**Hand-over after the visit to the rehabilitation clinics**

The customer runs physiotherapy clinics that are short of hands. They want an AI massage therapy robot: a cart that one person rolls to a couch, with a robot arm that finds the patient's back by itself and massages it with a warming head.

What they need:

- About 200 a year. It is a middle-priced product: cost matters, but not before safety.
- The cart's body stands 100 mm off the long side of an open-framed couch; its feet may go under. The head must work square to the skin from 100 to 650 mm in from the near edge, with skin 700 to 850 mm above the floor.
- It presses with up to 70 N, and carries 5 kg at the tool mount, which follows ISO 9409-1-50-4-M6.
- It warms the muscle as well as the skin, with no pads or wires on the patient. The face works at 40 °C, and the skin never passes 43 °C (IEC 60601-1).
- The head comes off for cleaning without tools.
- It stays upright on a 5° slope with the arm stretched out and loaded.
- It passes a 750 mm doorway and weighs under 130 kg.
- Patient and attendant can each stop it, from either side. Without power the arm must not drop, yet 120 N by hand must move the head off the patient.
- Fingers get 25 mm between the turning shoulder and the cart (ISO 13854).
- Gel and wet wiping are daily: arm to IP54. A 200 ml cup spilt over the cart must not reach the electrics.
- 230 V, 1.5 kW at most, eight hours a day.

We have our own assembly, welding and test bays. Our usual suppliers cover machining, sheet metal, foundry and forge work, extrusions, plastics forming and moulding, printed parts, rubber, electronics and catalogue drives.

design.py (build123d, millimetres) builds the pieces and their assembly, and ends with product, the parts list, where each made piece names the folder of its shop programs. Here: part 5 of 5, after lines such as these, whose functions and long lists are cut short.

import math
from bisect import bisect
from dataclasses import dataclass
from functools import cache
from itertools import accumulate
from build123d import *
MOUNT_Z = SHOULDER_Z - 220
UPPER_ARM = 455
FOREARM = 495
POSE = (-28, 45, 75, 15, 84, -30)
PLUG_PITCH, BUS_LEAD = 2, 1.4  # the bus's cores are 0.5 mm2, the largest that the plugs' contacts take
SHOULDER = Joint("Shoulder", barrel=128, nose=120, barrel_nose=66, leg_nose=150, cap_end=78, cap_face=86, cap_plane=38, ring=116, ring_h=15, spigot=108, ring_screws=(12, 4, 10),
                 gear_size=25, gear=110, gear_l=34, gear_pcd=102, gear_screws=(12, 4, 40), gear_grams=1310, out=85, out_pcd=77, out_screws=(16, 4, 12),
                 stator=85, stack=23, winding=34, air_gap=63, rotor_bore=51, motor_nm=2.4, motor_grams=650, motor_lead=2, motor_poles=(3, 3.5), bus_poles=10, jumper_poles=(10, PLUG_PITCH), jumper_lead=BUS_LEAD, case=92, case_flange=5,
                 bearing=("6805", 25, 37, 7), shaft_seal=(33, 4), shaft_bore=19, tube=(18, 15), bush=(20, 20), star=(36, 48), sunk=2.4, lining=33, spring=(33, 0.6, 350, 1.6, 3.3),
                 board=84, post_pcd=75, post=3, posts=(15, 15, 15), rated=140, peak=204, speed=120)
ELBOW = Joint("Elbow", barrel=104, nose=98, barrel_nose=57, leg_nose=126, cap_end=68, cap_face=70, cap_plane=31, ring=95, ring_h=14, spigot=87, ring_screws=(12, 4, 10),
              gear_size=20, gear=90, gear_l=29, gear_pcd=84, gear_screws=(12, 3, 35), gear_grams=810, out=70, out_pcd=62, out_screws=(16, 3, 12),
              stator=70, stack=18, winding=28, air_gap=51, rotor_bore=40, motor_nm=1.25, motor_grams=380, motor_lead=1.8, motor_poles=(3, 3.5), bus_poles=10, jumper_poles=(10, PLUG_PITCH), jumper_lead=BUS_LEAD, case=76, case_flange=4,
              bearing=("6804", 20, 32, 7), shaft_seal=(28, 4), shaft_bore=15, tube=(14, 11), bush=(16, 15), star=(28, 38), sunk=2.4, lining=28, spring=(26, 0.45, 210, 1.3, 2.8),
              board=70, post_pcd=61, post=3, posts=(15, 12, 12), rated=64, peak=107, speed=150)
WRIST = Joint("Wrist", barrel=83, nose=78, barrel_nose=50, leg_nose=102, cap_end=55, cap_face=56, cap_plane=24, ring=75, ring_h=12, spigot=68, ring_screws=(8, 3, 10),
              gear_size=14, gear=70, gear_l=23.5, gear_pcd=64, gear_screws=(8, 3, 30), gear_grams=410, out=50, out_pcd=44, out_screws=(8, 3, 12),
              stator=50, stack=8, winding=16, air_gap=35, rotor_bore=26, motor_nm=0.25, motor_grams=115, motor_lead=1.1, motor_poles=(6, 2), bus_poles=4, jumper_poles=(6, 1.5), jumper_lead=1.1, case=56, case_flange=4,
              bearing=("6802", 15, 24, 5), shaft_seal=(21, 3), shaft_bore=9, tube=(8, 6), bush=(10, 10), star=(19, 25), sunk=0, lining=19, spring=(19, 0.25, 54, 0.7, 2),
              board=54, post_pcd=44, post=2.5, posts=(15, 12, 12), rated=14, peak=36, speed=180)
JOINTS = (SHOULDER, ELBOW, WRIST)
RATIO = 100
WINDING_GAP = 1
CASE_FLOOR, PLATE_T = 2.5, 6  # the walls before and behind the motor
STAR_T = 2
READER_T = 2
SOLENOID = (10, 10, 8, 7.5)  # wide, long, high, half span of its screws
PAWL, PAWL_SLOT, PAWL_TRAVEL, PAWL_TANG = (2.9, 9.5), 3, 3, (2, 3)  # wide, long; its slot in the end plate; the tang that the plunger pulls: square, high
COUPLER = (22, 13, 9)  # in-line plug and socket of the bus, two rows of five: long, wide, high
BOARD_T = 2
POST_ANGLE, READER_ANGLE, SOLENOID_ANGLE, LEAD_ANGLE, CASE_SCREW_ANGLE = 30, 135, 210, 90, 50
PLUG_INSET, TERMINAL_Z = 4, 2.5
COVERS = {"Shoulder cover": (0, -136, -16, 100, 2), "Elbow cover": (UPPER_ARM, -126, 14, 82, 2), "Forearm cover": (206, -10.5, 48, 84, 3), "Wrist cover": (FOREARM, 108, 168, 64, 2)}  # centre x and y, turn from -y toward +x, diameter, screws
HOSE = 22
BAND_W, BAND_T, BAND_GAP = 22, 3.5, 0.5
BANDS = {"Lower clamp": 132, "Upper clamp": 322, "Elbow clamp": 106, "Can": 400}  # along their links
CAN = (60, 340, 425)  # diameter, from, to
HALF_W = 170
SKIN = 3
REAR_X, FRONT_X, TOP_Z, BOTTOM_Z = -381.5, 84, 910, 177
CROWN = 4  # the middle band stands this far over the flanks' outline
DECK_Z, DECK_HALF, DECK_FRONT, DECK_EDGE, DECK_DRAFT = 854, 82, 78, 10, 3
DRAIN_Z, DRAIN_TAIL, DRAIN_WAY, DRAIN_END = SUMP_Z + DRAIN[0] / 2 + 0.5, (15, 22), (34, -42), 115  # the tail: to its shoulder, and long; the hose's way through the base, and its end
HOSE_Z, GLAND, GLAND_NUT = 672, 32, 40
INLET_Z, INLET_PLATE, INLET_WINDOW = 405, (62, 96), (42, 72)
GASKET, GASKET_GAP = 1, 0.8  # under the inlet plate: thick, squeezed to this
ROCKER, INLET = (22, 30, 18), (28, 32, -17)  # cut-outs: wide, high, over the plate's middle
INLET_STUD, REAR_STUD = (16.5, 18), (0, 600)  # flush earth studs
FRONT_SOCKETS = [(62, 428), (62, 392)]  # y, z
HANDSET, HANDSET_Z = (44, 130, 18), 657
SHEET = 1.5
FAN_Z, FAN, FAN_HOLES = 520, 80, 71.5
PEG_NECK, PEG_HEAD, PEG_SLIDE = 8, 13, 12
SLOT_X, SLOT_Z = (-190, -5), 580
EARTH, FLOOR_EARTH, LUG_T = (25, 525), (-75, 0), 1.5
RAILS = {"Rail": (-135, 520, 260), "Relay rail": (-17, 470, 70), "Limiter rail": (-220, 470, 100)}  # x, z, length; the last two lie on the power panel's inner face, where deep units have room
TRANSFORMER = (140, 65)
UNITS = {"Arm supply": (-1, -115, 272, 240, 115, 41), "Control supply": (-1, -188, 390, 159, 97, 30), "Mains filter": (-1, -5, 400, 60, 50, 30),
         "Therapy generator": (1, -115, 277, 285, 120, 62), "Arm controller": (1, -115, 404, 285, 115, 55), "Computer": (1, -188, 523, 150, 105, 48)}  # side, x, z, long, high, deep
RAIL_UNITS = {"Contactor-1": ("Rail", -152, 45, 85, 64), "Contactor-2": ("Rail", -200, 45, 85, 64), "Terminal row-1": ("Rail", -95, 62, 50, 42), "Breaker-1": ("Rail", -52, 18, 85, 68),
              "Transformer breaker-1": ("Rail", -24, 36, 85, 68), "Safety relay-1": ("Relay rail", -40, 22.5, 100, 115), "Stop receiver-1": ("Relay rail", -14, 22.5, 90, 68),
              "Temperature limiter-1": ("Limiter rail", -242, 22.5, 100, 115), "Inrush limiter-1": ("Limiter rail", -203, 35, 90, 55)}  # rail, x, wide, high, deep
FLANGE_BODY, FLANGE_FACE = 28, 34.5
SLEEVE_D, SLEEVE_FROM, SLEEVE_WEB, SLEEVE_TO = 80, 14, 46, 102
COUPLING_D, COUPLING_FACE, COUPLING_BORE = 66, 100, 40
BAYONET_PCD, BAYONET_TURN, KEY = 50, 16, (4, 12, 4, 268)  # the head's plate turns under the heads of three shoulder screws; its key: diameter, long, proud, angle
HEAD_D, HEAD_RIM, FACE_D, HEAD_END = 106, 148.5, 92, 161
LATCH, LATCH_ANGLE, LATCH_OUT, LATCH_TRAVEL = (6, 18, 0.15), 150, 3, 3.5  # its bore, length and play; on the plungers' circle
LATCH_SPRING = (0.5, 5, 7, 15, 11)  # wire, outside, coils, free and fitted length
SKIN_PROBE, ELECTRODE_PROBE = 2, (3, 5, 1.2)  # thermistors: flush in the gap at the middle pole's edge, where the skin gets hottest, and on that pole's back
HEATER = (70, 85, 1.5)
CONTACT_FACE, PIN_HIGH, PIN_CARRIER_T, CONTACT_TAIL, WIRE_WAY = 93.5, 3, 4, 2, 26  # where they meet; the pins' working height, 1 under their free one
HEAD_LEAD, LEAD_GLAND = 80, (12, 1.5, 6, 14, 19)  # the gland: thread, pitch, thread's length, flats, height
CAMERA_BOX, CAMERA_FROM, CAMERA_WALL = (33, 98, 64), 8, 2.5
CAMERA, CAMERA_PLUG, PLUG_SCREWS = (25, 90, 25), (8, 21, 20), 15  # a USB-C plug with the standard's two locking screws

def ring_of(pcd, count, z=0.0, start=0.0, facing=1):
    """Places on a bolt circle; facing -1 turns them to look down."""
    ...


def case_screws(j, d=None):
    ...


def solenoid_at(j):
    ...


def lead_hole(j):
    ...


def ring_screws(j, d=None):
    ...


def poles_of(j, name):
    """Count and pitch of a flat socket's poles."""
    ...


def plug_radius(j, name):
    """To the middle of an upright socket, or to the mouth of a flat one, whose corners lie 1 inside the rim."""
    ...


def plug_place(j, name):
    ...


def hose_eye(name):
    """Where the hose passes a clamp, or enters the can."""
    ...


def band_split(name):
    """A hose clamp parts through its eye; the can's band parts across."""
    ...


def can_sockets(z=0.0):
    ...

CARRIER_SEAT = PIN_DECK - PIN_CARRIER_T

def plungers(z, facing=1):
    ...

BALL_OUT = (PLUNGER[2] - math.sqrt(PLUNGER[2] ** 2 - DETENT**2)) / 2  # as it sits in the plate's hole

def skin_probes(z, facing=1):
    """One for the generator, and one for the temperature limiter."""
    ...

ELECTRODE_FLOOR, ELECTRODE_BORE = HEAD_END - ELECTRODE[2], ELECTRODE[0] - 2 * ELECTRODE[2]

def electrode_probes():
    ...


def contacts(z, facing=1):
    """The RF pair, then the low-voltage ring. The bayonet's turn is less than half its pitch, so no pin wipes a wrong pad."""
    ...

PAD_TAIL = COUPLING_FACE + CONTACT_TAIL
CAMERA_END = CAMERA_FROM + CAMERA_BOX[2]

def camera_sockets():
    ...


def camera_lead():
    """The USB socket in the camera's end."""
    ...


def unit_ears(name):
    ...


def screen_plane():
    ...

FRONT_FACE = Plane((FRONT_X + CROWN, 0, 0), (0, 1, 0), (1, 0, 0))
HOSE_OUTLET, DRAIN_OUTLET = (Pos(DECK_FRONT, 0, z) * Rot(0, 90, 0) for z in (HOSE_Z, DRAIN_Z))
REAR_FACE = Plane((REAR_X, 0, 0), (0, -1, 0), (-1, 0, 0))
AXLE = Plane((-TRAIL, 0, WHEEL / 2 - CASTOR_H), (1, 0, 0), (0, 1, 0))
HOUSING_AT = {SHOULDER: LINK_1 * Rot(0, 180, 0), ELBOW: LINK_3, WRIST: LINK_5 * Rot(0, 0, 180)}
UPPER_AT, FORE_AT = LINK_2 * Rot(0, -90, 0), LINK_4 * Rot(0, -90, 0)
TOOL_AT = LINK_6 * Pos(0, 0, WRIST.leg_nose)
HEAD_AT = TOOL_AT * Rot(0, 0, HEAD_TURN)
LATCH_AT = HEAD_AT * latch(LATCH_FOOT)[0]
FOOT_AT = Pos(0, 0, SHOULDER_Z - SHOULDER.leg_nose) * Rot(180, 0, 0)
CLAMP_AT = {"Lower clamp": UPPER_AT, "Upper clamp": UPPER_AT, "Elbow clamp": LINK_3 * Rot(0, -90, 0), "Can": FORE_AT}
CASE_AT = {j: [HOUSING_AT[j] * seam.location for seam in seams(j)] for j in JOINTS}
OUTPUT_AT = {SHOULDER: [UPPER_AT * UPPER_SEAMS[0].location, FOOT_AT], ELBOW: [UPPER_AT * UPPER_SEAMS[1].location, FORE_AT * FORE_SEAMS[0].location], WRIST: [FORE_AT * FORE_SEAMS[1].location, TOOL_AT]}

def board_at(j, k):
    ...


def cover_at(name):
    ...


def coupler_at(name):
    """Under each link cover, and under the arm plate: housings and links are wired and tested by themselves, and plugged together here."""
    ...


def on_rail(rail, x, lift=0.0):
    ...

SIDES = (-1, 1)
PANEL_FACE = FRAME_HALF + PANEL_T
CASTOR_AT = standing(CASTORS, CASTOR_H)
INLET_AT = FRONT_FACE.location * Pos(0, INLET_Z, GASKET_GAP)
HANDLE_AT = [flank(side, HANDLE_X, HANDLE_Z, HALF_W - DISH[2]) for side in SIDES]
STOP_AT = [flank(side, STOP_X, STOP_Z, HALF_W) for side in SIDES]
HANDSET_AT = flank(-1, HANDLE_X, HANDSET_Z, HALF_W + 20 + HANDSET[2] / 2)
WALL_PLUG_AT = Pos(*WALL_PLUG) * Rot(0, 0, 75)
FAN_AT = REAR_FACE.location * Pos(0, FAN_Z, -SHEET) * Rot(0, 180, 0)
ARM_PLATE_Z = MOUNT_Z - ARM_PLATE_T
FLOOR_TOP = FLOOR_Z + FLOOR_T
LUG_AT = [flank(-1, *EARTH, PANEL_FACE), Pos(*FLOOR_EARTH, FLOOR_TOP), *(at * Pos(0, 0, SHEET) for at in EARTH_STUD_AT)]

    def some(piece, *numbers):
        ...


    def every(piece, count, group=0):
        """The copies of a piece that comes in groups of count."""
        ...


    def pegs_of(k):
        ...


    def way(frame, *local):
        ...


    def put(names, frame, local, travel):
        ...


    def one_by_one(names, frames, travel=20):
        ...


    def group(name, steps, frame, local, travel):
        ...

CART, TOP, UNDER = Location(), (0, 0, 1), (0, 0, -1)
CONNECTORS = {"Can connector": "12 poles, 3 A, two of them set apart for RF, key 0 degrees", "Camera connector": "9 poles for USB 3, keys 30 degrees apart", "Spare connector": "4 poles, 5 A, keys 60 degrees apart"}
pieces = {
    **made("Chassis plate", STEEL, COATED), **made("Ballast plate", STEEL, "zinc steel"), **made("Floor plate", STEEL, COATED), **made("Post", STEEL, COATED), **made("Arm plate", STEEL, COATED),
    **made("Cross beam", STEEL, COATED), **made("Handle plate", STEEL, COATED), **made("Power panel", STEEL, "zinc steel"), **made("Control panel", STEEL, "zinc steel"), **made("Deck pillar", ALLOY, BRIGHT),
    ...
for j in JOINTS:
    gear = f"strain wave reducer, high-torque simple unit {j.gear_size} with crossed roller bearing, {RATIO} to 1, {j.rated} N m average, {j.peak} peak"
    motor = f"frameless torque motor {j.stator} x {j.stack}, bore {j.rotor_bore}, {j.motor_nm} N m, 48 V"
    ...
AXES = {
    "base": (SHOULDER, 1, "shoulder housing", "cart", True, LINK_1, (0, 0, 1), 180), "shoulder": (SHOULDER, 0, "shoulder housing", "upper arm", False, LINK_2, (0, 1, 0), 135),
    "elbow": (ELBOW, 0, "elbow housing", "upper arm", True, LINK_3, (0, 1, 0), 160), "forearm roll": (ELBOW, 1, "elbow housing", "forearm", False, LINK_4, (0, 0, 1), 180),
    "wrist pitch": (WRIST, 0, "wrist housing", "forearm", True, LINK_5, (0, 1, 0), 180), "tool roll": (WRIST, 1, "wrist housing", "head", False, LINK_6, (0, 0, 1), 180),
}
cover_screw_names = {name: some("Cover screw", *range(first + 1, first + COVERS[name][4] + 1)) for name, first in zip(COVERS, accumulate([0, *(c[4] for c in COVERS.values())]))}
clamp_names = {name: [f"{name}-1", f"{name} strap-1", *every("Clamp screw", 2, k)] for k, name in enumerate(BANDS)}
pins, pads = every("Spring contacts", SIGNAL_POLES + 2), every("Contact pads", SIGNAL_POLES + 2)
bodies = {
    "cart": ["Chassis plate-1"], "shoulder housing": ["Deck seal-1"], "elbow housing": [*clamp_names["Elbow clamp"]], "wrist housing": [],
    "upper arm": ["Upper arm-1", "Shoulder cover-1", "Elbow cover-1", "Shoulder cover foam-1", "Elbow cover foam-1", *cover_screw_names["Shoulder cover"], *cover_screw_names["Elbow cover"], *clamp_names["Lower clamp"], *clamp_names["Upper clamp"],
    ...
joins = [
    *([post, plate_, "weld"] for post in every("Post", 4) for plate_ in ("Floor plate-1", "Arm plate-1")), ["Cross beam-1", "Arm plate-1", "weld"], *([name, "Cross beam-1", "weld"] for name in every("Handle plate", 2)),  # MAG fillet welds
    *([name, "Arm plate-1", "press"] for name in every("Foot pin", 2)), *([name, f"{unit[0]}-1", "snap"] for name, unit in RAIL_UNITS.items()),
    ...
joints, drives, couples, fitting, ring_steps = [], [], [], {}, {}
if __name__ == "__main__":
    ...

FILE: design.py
    for (axis, (j, k, housing, link, housing_moves, frame, direction, travel)), angle in zip(AXES.items(), POSE):
        def one(part, count=1):
            names = every(f"{j.name} {part}", count, k)
            return names[0] if count == 1 else names

        at, outer, inner, rotor = CASE_AT[j][k], one("bearing outer ring", 2), one("bearing inner ring", 2), f"{axis} rotor"
        star, pawl, washers = f"{axis} star", f"{axis} pawl", one("friction washer", 2)
        bodies[housing] += [*map(one, ("flexspline", "motor case", "shaft seal", "case pin", "stator", "end plate", "lead bush", "encoder reader", "brake solenoid")), *outer, *one("solenoid screw", 2), *one("reader screw", 2), *one("case screw", 3), *one("gear screw", j.gear_screws[0])]
        bodies[link] += [*map(one, ("gear output", "cable tube", "output code ring", "output flange", "seal", "slide ring", "cable bush")), *one("flange pin", 2), *one("output screw", j.out_screws[0]), *one("ring screw", j.ring_screws[0])]
        bodies[rotor] = [*map(one, ("rotor shaft", "rotor", "wave generator", "tube bush", "wave spring", "brake shim", "retaining ring", "motor code ring")), *washers, *inner]
        bodies[star], bodies[pawl] = [one("brake star")], [one("brake pawl")]
        joins += [[one("stator"), one("motor case"), "glue"], [one("rotor"), one("rotor shaft"), "glue"], [one("wave generator"), one("rotor shaft"), "press"], [one("tube bush"), one("rotor shaft"), "press"],
                  [one("retaining ring"), one("rotor shaft"), "snap"], [one("case pin"), one("motor case"), "press"], *([pin, one("output flange"), "press"] for pin in one("flange pin", 2)),
                  [one("motor code ring"), one("rotor shaft"), "glue"], [one("cable tube"), one("gear output"), "glue"], [one("output code ring"), one("cable tube"), "glue"], [one("cable bush"), one("output flange"), "snap"], [one("lead bush"), one("end plate"), "snap"],
                  [one("shaft seal"), one("motor case"), "press"], [outer[0], one("motor case"), "press"], [outer[1], one("end plate"), "glue"], *([ring, one("rotor shaft"), "press"] for ring in inner)]
        on_, moves = (link, housing) if housing_moves else (housing, link)
        joints += [{"name": axis, "type": "hinge", "on": on_, "moves": moves, "at": at.position, "axis": way(frame, *direction), "range": [-travel - angle, travel - angle]},
                   {"name": rotor, "type": "hinge", "on": housing, "moves": rotor, "at": (at * Pos(0, 0, j.stack_mid)).position, "axis": way(frame, *direction)},
                   {"name": star, "type": "hinge", "on": rotor, "moves": star, "at": (at * Pos(0, 0, j.star_back + STAR_T / 2)).position, "axis": way(frame, *direction), "holds_by": [washers[1], one("brake star")]},
                   {"name": pawl, "type": "slide", "on": housing, "moves": pawl, "at": (at * solenoid_at(j)).position, "axis": way(at * solenoid_at(j), -1, 0, 0), "range": [0, PAWL_TRAVEL], "holds_by": [one("brake solenoid"), one("brake pawl")]}]
        couples.append({"follows": rotor, "drive": axis, "ratio": -RATIO if housing_moves else RATIO, "between": [one("wave generator"), one("flexspline" if housing_moves else "gear output")], "unit": True})
        drives.append({"joint": axis, "by": [one("stator"), one("rotor")], "rated": j.rated, "peak": j.peak, "speed": j.speed, "brake": True})
        fitting[axis] = [
            *group(f"{axis} drive", [
                {"put": [one("motor case")]}, put(one("case pin"), at, TOP, 20), put(one("stator"), at, UNDER, 50), put([outer[0], inner[0]], at, UNDER, 50),
                *group(f"{axis} shaft", [{"put": [one("rotor shaft")]}, put(one("tube bush"), at, UNDER, 25), put(one("rotor"), at, UNDER, 40), put([outer[1], inner[1]], at, UNDER, 25)], at, UNDER, 80),
                put(one("shaft seal"), at, TOP, 25), put(one("wave generator"), at, TOP, 20),  # pressed on while the shaft's rear end can still stand on the anvil
                put(one("end plate"), at, UNDER, 25), put(one("lead bush"), at, UNDER, 15), *one_by_one(one("case screw", 3), [at * p for p in case_screws(j)]),
                *(put(name, at, UNDER, 15) for name in (washers[0], one("brake star"), washers[1], one("wave spring"), one("brake shim"), one("retaining ring"), one("motor code ring"))),
                put([one("brake solenoid"), one("brake pawl")], at, UNDER, 15), put(one("solenoid screw", 2), at, UNDER, 20),
                put(one("encoder reader"), at, UNDER, 15), put(one("reader screw", 2), at, UNDER, 20), put([one("flexspline"), one("gear output")], at, TOP, 40),
                put(one("cable tube"), at, TOP, 90), put(one("output code ring"), at, UNDER, 15)], at, TOP, 100),
            put(one("gear screw", j.gear_screws[0]), at, TOP, 55),
            *group(f"{axis} flange", [{"put": [one("output flange")]}, put(one("flange pin", 2), at, TOP, 25), put(one("seal"), at, UNDER, 10), put(one("slide ring"), at, UNDER, 10), put(one("cable bush"), at, TOP, 25)], at, TOP, 20),
            put(one("output screw", j.out_screws[0]), at, TOP, 30)]
        ring_steps[axis] = one_by_one(one("ring screw", j.ring_screws[0]), [OUTPUT_AT[j][k] * p for p in ring_screws(j)])

    def housing_steps(j, leg_axis, barrel_axis):
        """The leg's drive goes in first, then the barrel's, then the boards of both under the cap."""
        at, n = CASE_AT[j][0], j.name
        steps = [put(every(f"{n} board post", 3), at, UNDER, 70)]
        for k in (0, 1):
            steps += [put(f"{n} drive board-{k + 1}", at, UNDER, 60), put(every(f"{n} board spacer", 3, k), at, UNDER, 50)]
        steps += [put(f"{n} cap foam-1", at, UNDER, 80), put(f"{n} cap-1", at, UNDER, 80), put(every(f"{n} cap screw", 3), at, UNDER, 30)]
        bodies[AXES[leg_axis][2]] += [f"{n} housing-1", *(name for step in steps for name in step["put"])]
        return [{"put": [f"{n} housing-1"]}, *fitting[leg_axis], *fitting[barrel_axis], *steps]

    def cover_steps(*names):
        return [step for name in names for step in (*group(name.lower(), [{"put": [f"{name}-1"]}, put([f"{name} foam-1", f"Bus coupler-{list(COVERS).index(name) + 1}"], cover_at(name), UNDER, 15)], cover_at(name), TOP, 25),
                                                     put(cover_screw_names[name], cover_at(name), TOP, 15))]

    def clamp_steps(name):
        eye, strap, *screws = clamp_names[name]
        at = CLAMP_AT[name] * band_split(name).location
        return [put(eye, at, TOP, 70), put(strap, at, UNDER, 70), put(screws, at, UNDER, 30)]

    def side_steps(k, panel):
        side, out = SIDES[k], (0, SIDES[k], 0)
        steps = [put(panel, CART, out, 220), put(every("Panel screw", 4, k), CART, out, 20)]
        for name, first in zip(UNITS, accumulate([0, *(len(unit_ears(name)) for name in UNITS)])):
            if UNITS[name][0] == side:
                steps += [put([f"{name}-1", *["Filter terminals-1"] * (name == "Mains filter")], CART, out, 100), put(some("Unit screw", *range(first + 1, first + len(unit_ears(name)) + 1)), CART, out, 80)]
        return steps

    def rail_steps(k, out):
        rail = list(RAILS)[k]
        return [put(f"{rail}-1", CART, out, 80), put(every("Rail screw", 2, k), CART, out, 80), put([name for name, unit in RAIL_UNITS.items() if unit[0] == rail], CART, out, 80)]

    def shell_steps(k, shell):
        out, back = (0, SIDES[k], 0), (0, -SIDES[k], 0)
        steps = [{"put": [f"{shell}-1"]}, put(pegs_of(k), CART, back, 70), put([f"Stop disc-{k + 1}", f"Stop button-{k + 1}"], CART, out, 60), put(f"Stop nut-{k + 1}", CART, back, 70)]
        return [{"group": shell.lower(), "steps": steps}, {"put": ["@" + shell.lower()], "path": [[-PEG_SLIDE, 0, 0], [0, 130 * SIDES[k], 0]]},
                put(f"Handle-{k + 1}", CART, out, 30), put(every("Handle washer", 2, k), CART, out, 30), put(every("Handle screw", 2, k), CART, out, 40)]

    def earth_steps(k):
        """A lug under a screw, or on a flush stud under a nut."""
        at = LUG_AT[k]
        stud = [put(f"Earth stud-{k - 1}", at, UNDER, 15)] if k > 1 else []
        return [*stud, put(f"Earth lug-{k + 1}", at, TOP, 15), put(f"Earth nut-{k - 1}" if stud else f"Earth screw-{k + 1}", at, TOP, 15)]

    # A castor's pedal locks its wheel and swivel for a session. Pedals, stop buttons, rocker and keys are drawn at rest, and have no joints
    for k, at in enumerate(CASTOR_AT):
        swivel, wheel = f"castor {k + 1} swivel", f"castor {k + 1} wheel"
        bodies[swivel], bodies[wheel] = [f"Castor hood-{k + 1}"], [f"Castor wheels-{k + 1}", *every("Castor hub cap", 2, k)]
        joints += [{"name": swivel, "type": "hinge", "on": "cart", "moves": swivel, "at": at.position, "axis": [0, 0, 1]},
                   {"name": wheel, "type": "hinge", "on": swivel, "moves": wheel, "at": (at * AXLE.location).position, "axis": [0, 1, 0]}]

    for k, at in enumerate(plungers(COUPLING_FACE), 1):
        ball = f"detent {k}"
        bodies[ball] = [f"Plunger ball-{k}"]
        joints.append({"name": ball, "type": "slide", "on": "head", "moves": ball, "at": (HEAD_AT * at).position, "axis": way(HEAD_AT, *UNDER), "range": [0, BALL_OUT], "holds_by": [f"Ball plunger-{k}", f"Plunger ball-{k}"]})

    bodies["latch"] = ["Latch pin-1", "Latch knob-1"]
    joints.append({"name": "latch", "type": "slide", "on": "head", "moves": "latch", "at": LATCH_AT.position, "axis": way(HEAD_AT, *UNDER), "range": [0, LATCH_TRAVEL]})

    bodies["handset"] = ["Handset-1", "Handset dial-1", *every("Handset key", 2)]
    joints.append({"name": "lanyard", "type": "ball", "on": "cart", "moves": "handset", "at": (HANDLE_AT[0] * Pos(0, -22, 27)).position, "axis": [0, 0, 1], "slack": True})  # a cord looped over the handle

    order = [
        {"put": ["Chassis plate-1"]},
        *(put([f"Castor stem-{k + 1}", f"Castor hood-{k + 1}", f"Castor wheels-{k + 1}", *every("Castor hub cap", 2, k)], CART, UNDER, 30) for k in range(4)),
        put("Ballast plate-1", CART, TOP, 30), put("Ballast plate-2", CART, TOP, 30), put("Leg cover-1", CART, TOP, 70), put(every("Leg cover screw", 4), CART, TOP, 20),
        *group("frame", [{"put": ["Floor plate-1"]}, put(every("Post", 4), CART, TOP, 20), put("Arm plate-1", CART, TOP, 20), put("Cross beam-1", CART, TOP, 20), put("Handle plate-1", CART, (0, -1, 0), 20), put("Handle plate-2", CART, (0, 1, 0), 20)], CART, TOP, 30),
        put("Isolating transformer-1", CART, (0, -1, 0), 200), put("Transformer bolt-1", CART, TOP, 70), *({"put": some("Frame bolt", k + 1, k + 3), "path": [[0, 0, 75], [0, 120 * side, 0]]} for k, side in enumerate(SIDES)),
        *earth_steps(1), put(every("Foot pin", 2), CART, TOP, 20), put(every("Deck pillar", 4), CART, TOP, 20), put(every("Pillar screw", 4), CART, UNDER, 30),
        {"group": "power panel", "steps": [{"put": ["Power panel-1"]}, *rail_steps(1, (0, 1, 0)), *rail_steps(2, (0, 1, 0))]}, *side_steps(0, "@power panel"), *earth_steps(0), *rail_steps(0, (0, -1, 0)), *side_steps(1, "Control panel-1"),
        *group("well", [{"put": ["Deck-1"]}, put("Well liner-1", CART, TOP, 90), put("Front liner-1", CART, (1, 0, 0), 100),
                        put("Well liner foam-1", CART, TOP, 20), put("Front liner foam-1", CART, (1, 0, 0), 20)], CART, TOP, 350), put(every("Deck screw", 4), CART, TOP, 20),
        put("Hose gland-1", HOSE_OUTLET, TOP, 20), put("Gland nut-1", HOSE_OUTLET, UNDER, 10),
        *group("top", [{"put": ["Top panel-1"]}, put("Touch screen-1", screen_plane().location, TOP, 30), put(every("Top bracket", 4), CART, UNDER, 60)], CART, TOP, 120),
        *(put(every("Bracket screw", 2, k), CART, (0, side, 0), 25) for k, side in enumerate(SIDES)),
        *group("arm", [
            *housing_steps(SHOULDER, "base", "shoulder"), put("Deck seal-1", CART, UNDER, 110), put("Foot-1", FOOT_AT, TOP, 30), *ring_steps["base"],
            put("Upper arm-1", OUTPUT_AT[SHOULDER][0], TOP, 30), *ring_steps["shoulder"],
            *group("elbow unit", housing_steps(ELBOW, "forearm roll", "elbow"), OUTPUT_AT[ELBOW][0], UNDER, 30), *ring_steps["elbow"],
            put("Forearm-1", OUTPUT_AT[ELBOW][1], TOP, 30), *ring_steps["forearm roll"],
            *group("wrist unit", housing_steps(WRIST, "tool roll", "wrist pitch"), OUTPUT_AT[WRIST][0], UNDER, 30), *ring_steps["wrist pitch"],
            put("Tool flange-1", TOOL_AT, TOP, 30), *ring_steps["tool roll"], *cover_steps(*COVERS)], CART, TOP, 230),
        {"put": every("Foot bolt", 4), "path": [[0, 0, -160], [220, 0, 0]]}, {"put": ["Bus coupler-5"], "path": [[0, 0, -140], [220, 0, 0]]},
        {"put": ["Drain spout-1"], "path": [[-6, 0, 0], [0, 0, -40], [100, 0, 0]]},
        {"group": "drain", "steps": [{"put": ["Drain hose-1"]}, put("Drain clip-1", CART, TOP, 20)]}, {"put": ["@drain"], "in_place": "threaded"},
        put("Tool pin-1", TOOL_AT, TOP, 20), put("Sleeve-1", TOOL_AT, TOP, 40), put(every("Tool screw", 4), TOOL_AT, TOP, 70), put("Force sensor-1", TOOL_AT, TOP, 60), put(every("Sensor screw", 4), TOOL_AT, TOP, 60),
        *group("coupling", [{"put": ["Coupling-1"]}, *(put([f"Ball plunger-{k}", f"Plunger ball-{k}"], TOOL_AT, TOP, 25) for k in (1, 2, 3)), put([*every("Bayonet screw", 3), "Head key-1"], TOOL_AT, TOP, 20),
                            put("Latch spring-1", TOOL_AT, TOP, 35), put("Latch pin-1", TOOL_AT, TOP, 25)], TOOL_AT, TOP, 40),
        put(every("Coupling screw", 4), TOOL_AT, TOP, 40), put("Latch knob-1", LATCH_AT, (1, 0, 0), 25),
        # The head's lead goes in through the gland and out of the coupling's mouth, is soldered to the pins there, and goes back with their carrier. The cups of pins and pads are potted.
        put("Head lead gland-1", HEAD_AT, (1, 0, 0), 20), *group("pins", [{"put": ["Pin carrier-1"]}, put(pins, TOOL_AT, TOP, 15)], TOOL_AT, TOP, 30), put(every("Carrier screw", 2), TOOL_AT, TOP, 35),
        *group("camera", [{"put": ["Camera box-1"]}, put(every("Camera socket", 2), TOOL_AT, UNDER, 20), put(every("Camera socket nut", 2), TOOL_AT, TOP, 70), put("Depth camera-1", TOOL_AT, TOP, 40), put(every("Camera screw", 2), TOOL_AT, (1, 0, 0), 15)], TOOL_AT, (1, 0, 0), 40),
        put(every("Box screw", 2), TOOL_AT, (1, 0, 0), 45), put("Camera plug-1", TOOL_AT, (0, 1, 0), 20),
        {"group": "massage head", "steps": [
            {"put": ["Contact face-1"]}, put("Face insulator-1", TOOL_AT, TOP, 20), put("Middle electrode-1", TOOL_AT, TOP, 20), put([*every("Skin probe", 2), *every("Electrode probe", 2), "Heater-1"], TOOL_AT, UNDER, 20),
            put("Head shell-1", TOOL_AT, UNDER, 20), put(every("Face screw", 3), TOOL_AT, UNDER, 55),
            *group("pads", [{"put": ["Pad carrier-1"]}, put(pads, TOOL_AT, UNDER, 15), put("Carrier seal-1", TOOL_AT, UNDER, 10), put("Head plate-1", TOOL_AT, TOP, 20), put(every("Carrier screw", 2, 1), TOOL_AT, TOP, 20)], TOOL_AT, UNDER, 20),
            put(every("Plate screw", 3), TOOL_AT, UNDER, 20)]},
        {**put("@massage head", TOOL_AT, TOP, 25), "turn": {"at": TOOL_AT.position, "axis": way(TOOL_AT, *TOP), "angle": -BAYONET_TURN}},
        *(step for name in BANDS for step in clamp_steps(name)), put("Hose clip-1", FORE_AT, (1, 0, 0), 80),
        *group("lid", [{"put": ["Can lid-1"]}, put([f"{name}-1" for name in CONNECTORS], FORE_AT, (1, 0, 0), 20), put(every("Connector nut", 3), FORE_AT, (-1, 0, 0), 20)], FORE_AT, (1, 0, 0), 15), put(every("Lid screw", 3), FORE_AT, (1, 0, 0), 20),
        *group("front", [{"put": ["Front panel-1"]}, put(every("Front block", 4), CART, (-1, 0, 0), 170), put("Inlet gasket-1", INLET_AT, TOP, 15), *group("inlet", [{"put": ["Inlet plate-1"]}, *earth_steps(2)], INLET_AT, TOP, 15),
                         put(every("Inlet screw", 4), INLET_AT, TOP, 15), put(every("Inlet nut", 4), INLET_AT, UNDER, 15),
                         put(["Mains switch-1", "Mains inlet-1", "Front socket-1", "Service socket-1"], INLET_AT, TOP, 40), put(every("Socket nut", 2), INLET_AT, UNDER, 30)], CART, (1, 0, 0), 200),
        *(put(every("Block screw", 2, k), CART, (0, side, 0), 25) for k, side in enumerate(SIDES)), put(every("Rear standoff", 4), CART, (-1, 0, 0), 20), put("Sill-1", CART, (-1, 0, 0), 160),
        *group("rear", [{"put": ["Rear panel-1"]}, *earth_steps(3), put("Fan-1", CART, (1, 0, 0), 30), put(every("Fan screw", 4), CART, (-1, 0, 0), 20)], CART, (-1, 0, 0), 100), put(every("Rear screw", 4), CART, (-1, 0, 0), 20),
        *shell_steps(0, "Near shell"), *shell_steps(1, "Far shell"), put("Mains plug-1", INLET_AT, TOP, 30), put("Wall plug-1", CART, TOP, 30),
        put(bodies["handset"], CART, (0, -1, 0), 30),
    ]

    def via(body, frame, *points):
        return [(body, (frame * Pos(*point)).position) for point in points]

    def lead(d, finish, *corners_):
        """Straight runs through the corners, with bends of up to four diameters' radius."""
        spots = [point for _, point in corners_]
        runs = [b - a for a, b in zip(spots, spots[1:])]
        wants = [0, *(4 * d * math.tan(math.radians(a.get_angle(b)) / 2) for a, b in zip(runs, runs[1:])), 0]
        room = [min(1, (run.length - 0.5) / (a + b + 1e-9)) for run, a, b in zip(runs, wants, wants[1:])]
        way_ = [[corners_[0][0], spots[0], runs[0].normalized()]]
        for k in range(1, len(runs)):
            back, ahead, reach = runs[k - 1].normalized(), runs[k].normalized(), wants[k] * min(room[k - 1 : k + 1])
            way_ += [[corners_[k][0], spots[k] - back * reach, back], [corners_[k][0], spots[k] + ahead * reach, ahead]] if reach > 0.1 else [[corners_[k][0], spots[k], ahead]]
        return {"d": d, "finish": finish, "through": [*way_, [corners_[-1][0], spots[-1], runs[-1].normalized()]]}

    def cores(d, finishes, *corners_):
        """Single cores that run as a bundle. At a corner that has a step from pole to pole they lie side by side."""
        runs, count = [(b[1] - a[1]).normalized() for a, b in zip(corners_, corners_[1:])], len(finishes)
        for k, (finish, place) in enumerate(zip(finishes, ring_of(d / math.sin(math.pi / count) if count > 1 else 0, count))):
            aside, own = way(Plane((0, 0, 0), z_dir=runs[0]).location, *place.position), []
            for (body, point, *step), a, b in zip(corners_, runs[:1] + runs, runs + runs[-1:]):
                lean = aside.dot(b) / (1 + a.dot(b))
                own.append((body, point + (step[0] * (k - (count - 1) / 2) if step else aside - a * lean)))
                aside -= (a + b) * lean
            yield lead(d, finish, *own)

    def bus_colours(poles):
        share = poles // 2 - 1
        return [*[RED] * share, *[BLACK] * share, "blue plastic", "white plastic"]

    def bus(j, *corners_):
        """Four cores a rail, or one in the wrist, and the twisted CAN pair: each has a contact of its own."""
        return cores(BUS_LEAD, bus_colours(j.bus_poles), *corners_)

    def loop(d, finish, *points):
        """A cable that hangs free through these points."""
        spots = [point for _, point in points]
        runs = [b - a for a, b in zip(spots, spots[1:])]
        ways = [runs[0], *(a / a.length**2 + b / b.length**2 for a, b in zip(runs, runs[1:])), runs[-1]]
        return {"d": d, "finish": finish, "through": [[body, point, along.normalized()] for (body, point), along in zip(points, ways)]}

    def inside(*points):
        return via("cart", CART, *points)

    def strip(name, x, rise):
        """From a unit's terminal strip at x, straight up to a height."""
        side, _, z, _, high, deep = UNITS[name]
        y = side * (PANEL_FACE + deep + 4)
        return inside((x, y, z + high / 2 - 3), (x, y, rise))

    def terminal(name, dx, to, out=0.5):
        """From a terminal of a unit on a rail, at this share of its depth, straight up or down to a height."""
        rail, x, _, high, deep = RAIL_UNITS[name]
        y, z = on_rail(rail, x, deep * out).position.Y, RAILS[rail][1]
        return inside((x + dx, y, z + math.copysign(high / 2, to - z)), (x + dx, y, to))

    def rim_of(j, name):
        return j.board / 2 + 3.5 - plug_radius(j, name)

    def fanned(j, k, body, name, *points):
        """Corners before a flat socket of board k, where each core lies in line with its pole."""
        at = board_at(j, k) * plug_place(j, name)
        return [(*corner, way(at, 0, poles_of(j, name)[1], 0)) for corner in via(body, at, *points)]

    def plugged(j, k, body, name, *points):
        """Round the rim of board k into a flat socket's mouth, or down into an upright one, from heights over that board."""
        rim, top = rim_of(j, name), j.posts[1] - 3
        first = [(rim, 0, z) for z in points]
        if name in ("brake", "encoder"):
            return via(body, board_at(j, k) * plug_place(j, name), *first, (rim, 0, top), (0, 0, top), (0, 0, 0))
        return fanned(j, k, body, name, *first, (rim, 0, TERMINAL_Z), (0, 0, TERMINAL_Z))

    def coupled(body, name, end, drop=20):
        """Into one end of a bus coupler, from the hollow under it."""
        long, _, high = COUPLER
        return via(body, coupler_at(name), *((end * (long / 2 + out), 0, high / 2 + z) for out, z in ((6.5, drop), (6.5, 0), (0, 0))))

    def joint_leads(j, k, body):
        """Motor, brake and encoder of a barrel (0) or leg (1) drive."""
        at = CASE_AT[j][k]
        sources = {"motor": (j.motor_lead, [phase for phase in ("brown plastic", BLACK, "grey plastic") for _ in range(j.motor_poles[0] // 3)], lead_hole(j)[0], -PLATE_T - WINDING_GAP, 5.5),
                   "brake": (0.9, (RED, BLACK), solenoid_at(j), SOLENOID[2], SOLENOID[2] + 3),
                   "encoder": (1.3, ("grey plastic",), Rot(0, 0, 60) * Pos(j.star[0] / 2 + 1, 0, j.reader_front - READER_T) * Rot(180, 0, 0), 0, 4)}
        for name, (d, finishes, place, start, out) in sources.items():
            past_post = via(body, board_at(j, 0) * Rot(0, 0, -POST_ANGLE - 120), (j.post_pcd / 2 - 7, 0, BOARD_T - UNDER_BOARD[j]))
            over = [] if name != "brake" else via(body, HOUSING_AT[j], (place.position.X, j.post_pcd / 3, j.case / 2 + 6)) if k else past_post
            yield from cores(d, finishes, *via(body, at * place, (0, 0, start), (0, 0, out)), *over, *plugged(j, k, body, name, -UNDER_BOARD[j] - 1.5 * (name == "motor")))

    def barrel_end(j, body):
        """From the barrel's seam through its tube, and under the first board to the rim."""
        return [*via(body, board_at(j, 0), (0, 0, BOARD_T - UNDER_BOARD[j])), *plugged(j, 0, body, "bus in", -UNDER_BOARD[j])]

    def leg_end(j, body):
        """From the leg's tube over the barrel's motor case, and round the rim of the second board."""
        z, r, out = (j.case / 2 + j.leg_nose + j.tube_end) / 2, j.board / 2 + 3.5, rim_of(j, "bus in") - 0.5
        rim = [(r * math.cos(math.radians(a)), r * math.sin(math.radians(a)), up) for a, up in ((-72, -3), (-45, 0), (-18, BOARD_T + TERMINAL_Z))]
        return [*via(body, HOUSING_AT[j], (0, 0, z), (0, -j.barrel_nose - j.plate_back + 10, z)), *via(body, board_at(j, 1), *rim), *via(body, board_at(j, 1) * plug_place(j, "bus in"), (out - 2.5, -j.bus_poles - 5, TERMINAL_Z)),
                *fanned(j, 1, body, "bus in", (out, 0, TERMINAL_Z), (0, 0, TERMINAL_Z))]

    def jumper(j, body):
        return cores(j.jumper_lead, bus_colours(j.jumper_poles[0]), *plugged(j, 0, body, "bus out")[::-1], *plugged(j, 1, body, "bus out"))

    def lug(k, *points):
        """To the rim of an earth lug, along its x."""
        return via("cart", LUG_AT[k], *points, (-4, 0, LUG_T / 2))

    # Mains, 230 V 6.5 A: plug, inlet with two fuses T8 A, two-pole switch, filter, terminal row. From there both supplies, and through a 3 A breaker, the temperature limiter, the inrush limiter
    #   and the 500 VA isolating transformer (2.2 A) the therapy generator (400 VA). The toroid switches on with 23 A peak; the breaker trips at once from 42 A.
    #   Earth: inlet to the lugs of power panel and inlet plate; the row's earth terminals to the lugs of frame and rear panel.
    # 48 V 21 A, arm supply: through the 15 A breaker, two contactors in series and the controller's brake chopper into the arm's bus (48 V and CAN FD), from board to board through the cable tubes and five couplers.
    #   The controller plans each move within 700 W (14.6 A); the shoulder at its peak torque and full speed takes 660. Four cores of 0.5 mm2 share each rail, 3.7 A to a 6.5 A contact, and end in one ferrule at the controller.
    #   The wrist has one core a rail, and its board's 5 A fuse. Behind the fuse two cores of 0.25 mm2 a rail, on 3 A contacts, lead to its second board.
    #   Each of the six drive boards has its bridge for the motor (14 and 11 A at peak torque through a 17.5 A terminal, the wrist's 7.5 A through two contacts a phase), its switch for the brake solenoid, and 3.3 V for the encoder reader. The last feeds the force sensor.
    # 24 V 6.5 A, control supply: safety relay, stop receiver, controller, computer, screen and fan.
    # Stop: both buttons, and through the receiver the patient's handset and the hand switch's socket, go to the safety relay on two channels. It locks the generator at once and has the controller halt the axes;
    #   after 0.5 s each channel drops its own contactor, and the pawls fall in. It restarts only if both mirror contacts have closed. If the power fails during a move, the stars slip until the axes stand.
    # Therapy: the computer sets power and temperature over an isolated serial line; the arm controller enables RF only while the head presses on the skin and moves.
    #   The generator's limit is 40 W for this face. It ramps RF at 1 W a second, and holds the hotter of its two probes at 40 C: the skin stays under 43 C, even if the head stands still.
    #   Its monitor cuts the RF within 0.05 s once the output is 5 W over the power asked for. If that request itself sticks at full, the temperature limiter, on two probes of its own, takes the generator's supply away at 42 C: the skin reaches 48 C for seconds.
    # Hose: the RF pair, the heater, five thermistors with two returns, the head loop, and the computer's USB, to the can; from there one lead to the head's contacts and one to the camera. The RF flows between the face's two poles.
    # A lead with several cores is drawn as one cable, the bus without the PTFE sleeve that guards it in the cable tubes, and the hose without the leads in it
    UNDER_BOARD = {SHOULDER: 7.5, ELBOW: 7.5, WRIST: 6.8}
    GREY, BLACK, RED, YELLOW, EARTH_WIRE = "#c9c2ba rubber", "black rubber", "red plastic", "yellow plastic", "#8cb41e plastic"
    ROW, RELAY, RECEIVER, GENERATOR = "Terminal row-1", "Safety relay-1", "Stop receiver-1", "Therapy generator"
    LIMITER, INRUSH = "Temperature limiter-1", "Inrush limiter-1"

    BACK, FAR, TRANSFORMER_TOP = FRONT_X + CROWN + GASKET_GAP + SHEET - 28, HALF_W - 16, FLOOR_TOP + TRANSFORMER[1]
    inlet_z, switch_z = INLET_Z + INLET[2], INLET_Z + ROCKER[2]

    def through_clamp(body, name):
        eye = hose_eye(name)
        return via(body, CLAMP_AT[name], *(eye + (side * BAND_W, 0, 0) for side in (-1, 0, 1)))

    def from_can(k):
        return via("forearm", FORE_AT * can_sockets()[k], (0, 0, 38), (0, 0, 50))

    def from_pad(k, d, finish, x, y, z):
        """From the cup of a contact pad, through the head's hollow, and straight on to a point of the face."""
        at = contacts(PAD_TAIL)[k].position
        return lead(d, finish, *via("head", HEAD_AT, at, (at.X, at.Y, HEAD_RIM - 28), (x, y, HEAD_RIM - 16), (x, y, z)))

    hose_start, stripped = (36, 0, HOSE_Z), (WIRE_WAY / 2 + 2, 0, HEAD_LEAD)
    probes = [at.position for at in (*skin_probes(HEAD_RIM), *(at * Pos(0, 0, -ELECTRODE_PROBE[2]) for at in electrode_probes()))]
    OWN_RETURN, LIMITER_RETURN, LOOP = 2, 7, 9  # among the contacts
    cables = [
        loop(7, BLACK, *via("cart", INLET_AT * Pos(0, INLET[2] + 4, SHEET + 2), (0, 0, 55), (0, 0, 70)), *inside((215, 5, 350), (260, 40, 150), (275, 120, 12), (300, 220, 5)), *via("cart", WALL_PLUG_AT, (-25, 0, 10), (0, 0, 12))),
        *(lead(2.5, finish, *inside((BACK, y, inlet_z + 6), (BACK - 20, y, inlet_z + 6), (BACK - 20, y, switch_z - 8), (BACK + 2, y, switch_z - 8))) for y, finish in ((-6, "brown plastic"), (6, "blue plastic"))),
        *(lead(2.5, finish, *inside((BACK + 2, y, switch_z + 8), (x, y, switch_z + 8), (x, y, SLOT_Z), (x, -PANEL_FACE - 34, SLOT_Z)), *strip("Mains filter", x, SLOT_Z)[:1]) for x, y, finish in ((4, -6, "brown plastic"), (10, 6, "blue plastic"))),
        lead(2.5, EARTH_WIRE, *inside((BACK, 0, inlet_z - 8), (25, 0, inlet_z - 8), (25, 0, SLOT_Z), (25, -PANEL_FACE - 14, SLOT_Z), (EARTH[0], -PANEL_FACE - 2, EARTH[1] + 20), (EARTH[0], -PANEL_FACE - 1.3, EARTH[1] + 4))),
        lead(2.5, EARTH_WIRE, *inside((BACK, 8, inlet_z - 8), (BACK - 15, 8, inlet_z - 8), (BACK - 15, 20, INLET_Z)), *via("cart", INLET_AT, (INLET_STUD[0], INLET_STUD[1] - 12, -10), (INLET_STUD[0], INLET_STUD[1] - 4.5, -1.5))),
        lead(2.5, EARTH_WIRE, *terminal(ROW, 2, SLOT_Z + 30), *inside((-105, -20, SLOT_Z + 30), (-110, 0, SLOT_Z - 20)), *lug(1, (-35, 0, 6))),
        lead(2.5, EARTH_WIRE, *terminal(ROW, -4, SLOT_Z + 38), *inside((-120, -28, SLOT_Z + 38), (-340, -28, SLOT_Z + 30)), *via("cart", REAR_FACE.location * Pos(*REAR_STUD), (25, 0, -8), (4, 0, -SHEET - LUG_T))),
        lead(5, BLACK, *strip("Mains filter", -16, 448), *terminal(ROW, 16, 448)[::-1]),
        lead(5, BLACK, *terminal(ROW, 0, 440), *strip("Arm supply", -85, 400)[::-1]),
        lead(4, BLACK, *terminal(ROW, -24, 458), *strip("Control supply", -146, 458)[::-1]),
        lead(5, BLACK, *terminal(ROW, 26, 460), *terminal("Transformer breaker-1", 0, 460)[::-1]),
        lead(5, BLACK, *terminal("Transformer breaker-1", 0, SLOT_Z + 68), *inside((-160, -PANEL_FACE - 21, SLOT_Z + 68)), *terminal(LIMITER, 0, SLOT_Z + 68, 0.25)[::-1]),
        lead(5, BLACK, *terminal(LIMITER, 0, 395, 0.25), *terminal(INRUSH, 0, 395)[::-1]),
        lead(5, BLACK, *terminal(INRUSH, 0, 545), *inside((-160, -40, 545), (-160, -40, TRANSFORMER_TOP))),
        lead(3, RED, *strip("Control supply", -208, 450), *inside((-262, -PANEL_FACE - 24, 458), (-262, -PANEL_FACE - 24, SLOT_Z + 34), (-262, -50, SLOT_Z + 34)), *terminal(LIMITER, 0, SLOT_Z + 34, 0.45)[::-1]),
        lead(3, YELLOW, *terminal(LIMITER, 0, HOSE_Z + 6, 0.65), *inside((hose_start[0], 0, HOSE_Z + 6))),
        lead(5, BLACK, *inside((-160, 40, TRANSFORMER_TOP), (-160, 40, SLOT_Z + 30), (-100, 40, SLOT_Z + 40), (-100, FAR, SLOT_Z + 40), (-100, FAR, 400)), *strip(GENERATOR, -100, 365)[::-1]),
        lead(6, RED, *strip("Arm supply", RAIL_UNITS["Breaker-1"][1], 400), *terminal("Breaker-1", 0, 440, 0.66)[::-1]),
        lead(6, RED, *terminal("Breaker-1", 0, SLOT_Z + 12, 0.66), *terminal("Contactor-1", 12, SLOT_Z + 12, 0.66)[::-1]),
        lead(6, RED, *terminal("Contactor-1", -4, 452, 0.7), *terminal("Contactor-2", 4, 452, 0.7)[::-1]),
        lead(6, RED, *terminal("Contactor-2", 12, SLOT_Z + 3), *inside((-188, -40, SLOT_Z + 3), (-172, 20, SLOT_Z + 3), (-172, FAR - 6, SLOT_Z + 3), (-172, FAR - 6, 520)), *strip("Arm controller", -172, 485)[::-1]),
        lead(3, RED, *strip("Control supply", -215, 458), *inside((-250, -PANEL_FACE - 34, 468), (-250, -PANEL_FACE - 34, SLOT_Z + 26), (-250, -10, SLOT_Z + 26)), *terminal(RELAY, -6, SLOT_Z + 26, 0.58)[::-1]),
        *(lead(3, YELLOW, *terminal(RELAY, 5 - 10 * k, SLOT_Z + 40 + 8 * k, 0.12), *inside((-35 - 10 * k, -PANEL_FACE - 32, SLOT_Z + 40 + 8 * k)), *terminal(f"Contactor-{k + 1}", -12, SLOT_Z + 40 + 8 * k)[::-1]) for k in (0, 1)),
        *(lead(4, RED, *strip("Control supply", x, SLOT_Z + up), *inside((x, -20, SLOT_Z + up), (to, 20, SLOT_Z + up), (to, y, SLOT_Z + up)), *inside((to, y, 510))[: unit != "Computer"], *strip(unit, to, 480)[:: -1 if unit != "Computer" else 2])
          for x, up, unit, to, y in ((-233.5, 32, "Computer", -228, PANEL_FACE + 52), (-229, 44, "Arm controller", -192, FAR - 6))),
        *cores(1.4, (RED, BLACK), *strip("Control supply", -225, SLOT_Z - 4), *inside((-225, -15, SLOT_Z - 4), (-320, -15, SLOT_Z - 4)), *via("cart", FAN_AT, (15, FAN / 2 - 1, 45), (15, FAN / 2 - 1, 25))),
        *(lead(4, YELLOW, *via("cart", at, (0, 0, -44), (0, 0, -66)), *inside((-120, side * 104, 676), (-120, 5 * side - 22, 676)), *terminal(RELAY, 6 * side, 676, 0.47 + 0.05 * side)[::-1]) for side, at in zip(SIDES, STOP_AT)),
        lead(4, YELLOW, *terminal(RECEIVER, 0, 400, 0.25), *terminal(RELAY, 0, 400, 0.15)[::-1]),
        lead(4, YELLOW, *via("cart", FRONT_FACE.location, (*FRONT_SOCKETS[0], -22), (*FRONT_SOCKETS[0], -50)), *inside((14, 30, 402)), *terminal(RECEIVER, 0, 402, 0.6)[::-1]),
        lead(3, YELLOW, *terminal(RELAY, 6, SLOT_Z + 56, 0.66), *inside((-112, 0, SLOT_Z + 56), (-112, FAR, SLOT_Z + 46), (-106, FAR, 400)), *strip(GENERATOR, -110, 365)[::-1]),
        lead(3, YELLOW, *terminal(RELAY, -4, SLOT_Z + 62, 0.68), *inside((-126, 10, SLOT_Z + 62), (-126, FAR - 6, SLOT_Z + 50), (-126, FAR - 6, 520)), *strip("Arm controller", -126, 485)[::-1]),
        lead(4, "blue plastic", *strip("Computer", -162, SLOT_Z + 28), *inside((-90, FAR, SLOT_Z + 28), (-90, FAR, 400)), *strip(GENERATOR, -90, 365)[::-1]),
        lead(3, "blue plastic", *strip("Arm controller", -66, 475), *inside((-66, FAR + 4, 475), (-66, FAR + 4, 400)), *strip(GENERATOR, -66, 365)[::-1]),
        lead(5, "blue plastic", *strip("Computer", -150, SLOT_Z + 20), *inside((-80, PANEL_FACE + 59, SLOT_Z + 20)), *strip("Arm controller", -80, 500)[:1]),
        lead(6, BLACK, *strip("Computer", -215, 680), *inside((-345, 105, 680), (-390, 60, 790)), *via("cart", screen_plane().location, (0, 40, -50), (0, 40, -16))),
        lead(5, BLACK, *strip("Computer", -185, SLOT_Z + 68), *inside((-130, 30, SLOT_Z + 68), (-40, 20, HOSE_Z), (10, 4, HOSE_Z), (hose_start[0], 4, HOSE_Z))),
        lead(6, BLACK, *strip(GENERATOR, -50, 365), *inside((-20, FAR - 4, 420), (-20, FAR - 4, SLOT_Z), (-20, 30, SLOT_Z), (-15, -20, HOSE_Z - 10), (12, -4, HOSE_Z), (hose_start[0], -4, HOSE_Z))),
        lead(4, BLACK, *strip("Computer", -174, SLOT_Z + 36), *inside((-50, 115, SLOT_Z + 36), (-6, 115, SLOT_Z), (-6, FRONT_SOCKETS[1][0], SLOT_Z), (-6, *FRONT_SOCKETS[1])), *via("cart", FRONT_FACE.location, (*FRONT_SOCKETS[1], -22))),
        *bus(SHOULDER, *strip("Arm controller", -40, SLOT_Z), *inside((-40, 24, SLOT_Z), (-80, 16, SLOT_Z + 70)), *coupled("cart", "Arm plate", -1)),
        *bus(SHOULDER, *coupled("cart", "Arm plate", 1)[:0:-1], *inside((0, 0, ARM_PLATE_Z - COUPLER[2] / 2), (0, 0, MOUNT_Z + 20)), *leg_end(SHOULDER, "shoulder housing")),
        *bus(SHOULDER, *barrel_end(SHOULDER, "shoulder housing")[::-1], *via("upper arm", UPPER_AT, (0, -92, 0)), *coupled("upper arm", "Shoulder cover", 1)),
        *bus(ELBOW, *coupled("upper arm", "Shoulder cover", -1)[::-1], *via("upper arm", UPPER_AT, (120, -130, 0), (300, -130, 0), (400, -108, 0)), *coupled("upper arm", "Elbow cover", 1)),
        *bus(ELBOW, *coupled("upper arm", "Elbow cover", -1)[::-1], *via("upper arm", UPPER_AT, (UPPER_ARM, -82, 0)), *barrel_end(ELBOW, "elbow housing")),
        *bus(ELBOW, *leg_end(ELBOW, "elbow housing")[::-1], *via("forearm", FORE_AT, (158, 0, 0)), *coupled("forearm", "Forearm cover", 1)),
        *bus(ELBOW, *coupled("forearm", "Forearm cover", -1)[::-1], *via("forearm", FORE_AT, (262, 66, 0), (350, 80, 0), (440, 88, 0)), *coupled("forearm", "Wrist cover", -1, 14)),
        *bus(WRIST, *coupled("forearm", "Wrist cover", 1, 14)[::-1], *via("forearm", FORE_AT, (FOREARM, 76, 0)), *barrel_end(WRIST, "wrist housing")),
        *bus(WRIST, *leg_end(WRIST, "wrist housing")[::-1], *via("head", TOOL_AT, (0, 0, FLANGE_BODY), (4, 0, SLEEVE_WEB + 2))),
        *(cable for j, body in zip(JOINTS, ("shoulder housing", "elbow housing", "wrist housing")) for cable in (*jumper(j, body), *joint_leads(j, 0, body), *joint_leads(j, 1, body))),
        loop(HOSE, GREY, *inside(hose_start, (66, 0, HOSE_Z), (82, 0, HOSE_Z), (92, -0.3, HOSE_Z), (138, -22, 682), (156, -84, 712), (116, -160, 756), (20, -198, 796)), *via("shoulder housing", CART, (-84, -202, 870), (-116, -176, 948)),
             *via("upper arm", CART, (-79, -139, 1024)), *through_clamp("upper arm", "Lower clamp"), *through_clamp("upper arm", "Upper clamp"), *via("upper arm", CART, (145, -215, 1286), (176, -217, 1362)),
             *via("elbow housing", CART, (249, -207, 1407), (322, -198, 1371), (349, -198, 1318)), *through_clamp("elbow housing", "Elbow clamp"),
             *via("forearm", CART, (475, -230, 1251), (544, -240, 1223)), *via("forearm", FORE_AT, *((x, *tuple(hose_eye("Can"))[1:]) for x in (CAN[1] - 15, CAN[1], CAN[1] + 20)))),
        *(lead(4, BLACK, *via("forearm", FORE_AT, (CAN[1] + 20, *tuple(hose_eye("Can"))[1:]), (CAN[1] + 35, *tuple(hose_eye("Can"))[1:])), *via("forearm", FORE_AT * at, (0, 0, -25), (0, 0, -9))) for at in can_sockets()),
        loop(5, "#8a7f80 rubber", *from_can(1), *via("forearm", CART, (763, -314, 1047)), *via("wrist housing", CART, (795, -295, 981), (764, -270, 931), (703, -249, 951)),
             *via("head", TOOL_AT, (-22, 78, 44), (24, 80, 80), (76, 64, 85), (114, 24, 83), (120, -24, 81), (98, -62, 80)), *via("head", HEAD_AT, *((r, 0, HEAD_LEAD) for r in (84, 62, 45, 30)), stripped)),
        *(lead(0.8, "white plastic", *via("head", HEAD_AT, stripped, at.position - (0, 0, at.position.Z - HEAD_LEAD), at.position)) for at in contacts(CARRIER_SEAT - CONTACT_TAIL)),
        # The camera's lead hangs beside the head's
        loop(4, "#8a7f80 rubber", *from_can(2), *via("forearm", CART, (772, -300, 1047)), *via("wrist housing", CART, (803, -281, 975), (771, -252, 922), (709, -208, 938)), *via("head", CART, (653, -163, 944), (603, -159, 942)),
             *via("head", TOOL_AT * camera_lead(), *((0, 0, CAMERA_PLUG[2] + out) for out in (38, 20, 8)))),
        *(from_pad(k, 1.2, finish, x, sum(HEATER[:2]) / 4, HEAD_RIM - HEATER[2] - 4) for k, x, finish in ((4, -1.5, RED), (3, 1.5, BLACK), (5, -4.5, "white plastic"), (OWN_RETURN, 4.5, "white plastic"))),  # heater and thermistor
        *(from_pad(k, 0.6, "white plastic", at.X, at.Y + side * 0.4, at.Z) for at, pair in zip(probes, ((11, OWN_RETURN), (6, LIMITER_RETURN), (10, OWN_RETURN), (8, LIMITER_RETURN))) for side, k in zip(SIDES, pair)),
        lead(0.6, YELLOW, *via("head", HEAD_AT, *(contacts(PAD_TAIL + up)[k].position for k, up in ((LOOP, 0), (LOOP, 9), (OWN_RETURN, 9), (OWN_RETURN, 0))))),  # tells the generator that a head is on
        from_pad(0, 1.6, RED, 0, 0, ELECTRODE_FLOOR), from_pad(1, 1.6, BLACK, -15, -25, HEAD_RIM),  # the RF pair is spot-welded to its two poles
        *(lead(2.5, BLACK, *via("head", TOOL_AT * at, (0, 0, -9)), *via("head", TOOL_AT * at, (0, 0, CAMERA_FROM - CAMERA_END + 26))) for at in camera_sockets()),
        loop(2.5, "#a83c3c cloth", *via("handset", HANDSET_AT, *((0, HANDSET[1] / 2 + up, -HANDSET[2] / 2) for up in (-8, 10))),
             *via("cart", HANDLE_AT[0], (0, -22, 27), (0, -9, 34), (0, 6, 34.5), (0, 11.5, 27), (0, 6, 19.5), (0, -9, 20), (0, -22, 25))),
    ]

    product = {
        "name": "AI physiotherapy robot", "yearly": 200, "pieces": pieces, "bodies": bodies, "joins": joins, "joints": joints, "couples": couples, "drives": drives,
        "tools": [{"on": "Tool flange-1", "at": (TOOL_AT * Pos(0, 0, FLANGE_FACE)).position, "payload_kg": 5}],
        "rolls": {"along": [1, 0, 0], "wheels": [[f"castor {k} wheel", f"Castor wheels-{k}"] for k in range(1, 5)]},
        "springs": [{"copy": "Latch spring-1", "from": ["head", (LATCH_AT * Pos(0, 0, -LATCH_SPRING[4])).position], "to": ["latch", LATCH_AT.position]}],
        "stops": [{"joint": "latch", "at": at, "between": ["Latch knob-1", "Coupling-1"]} for at in (0, LATCH_TRAVEL)],
        "cables": cables, "order": order,
        "show": [{"move": {"shoulder": -16, "elbow": 6, "wrist pitch": 10}, "seconds": 0.9},
                 {"move": {"base": 42, "forearm roll": -24, "tool roll": -60}, "seconds": 1.3},
                 {"move": {"shoulder": -4, "elbow": 14, "wrist pitch": -18}, "seconds": 0.9},
                 {"move": {"base": 22, "shoulder": 8, "elbow": -12, "wrist pitch": 4, "forearm roll": -8, "tool roll": 130}, "seconds": 1.6},
                 {"move": {axis: 0 for axis in AXES}, "seconds": 1.3}],
        "spec": {"grams": 100000, "volts": 230, "watts": 1500, "hot": {"Heater-1": 40},
                 "flows": [{"of": "water", "bar": 0.05, "in": [DECK_FRONT - 2 * SKIN, 0, DRAIN_Z], "out": [*DRAIN_WAY, DRAIN_END + 8], "bore": 8}]},
    }
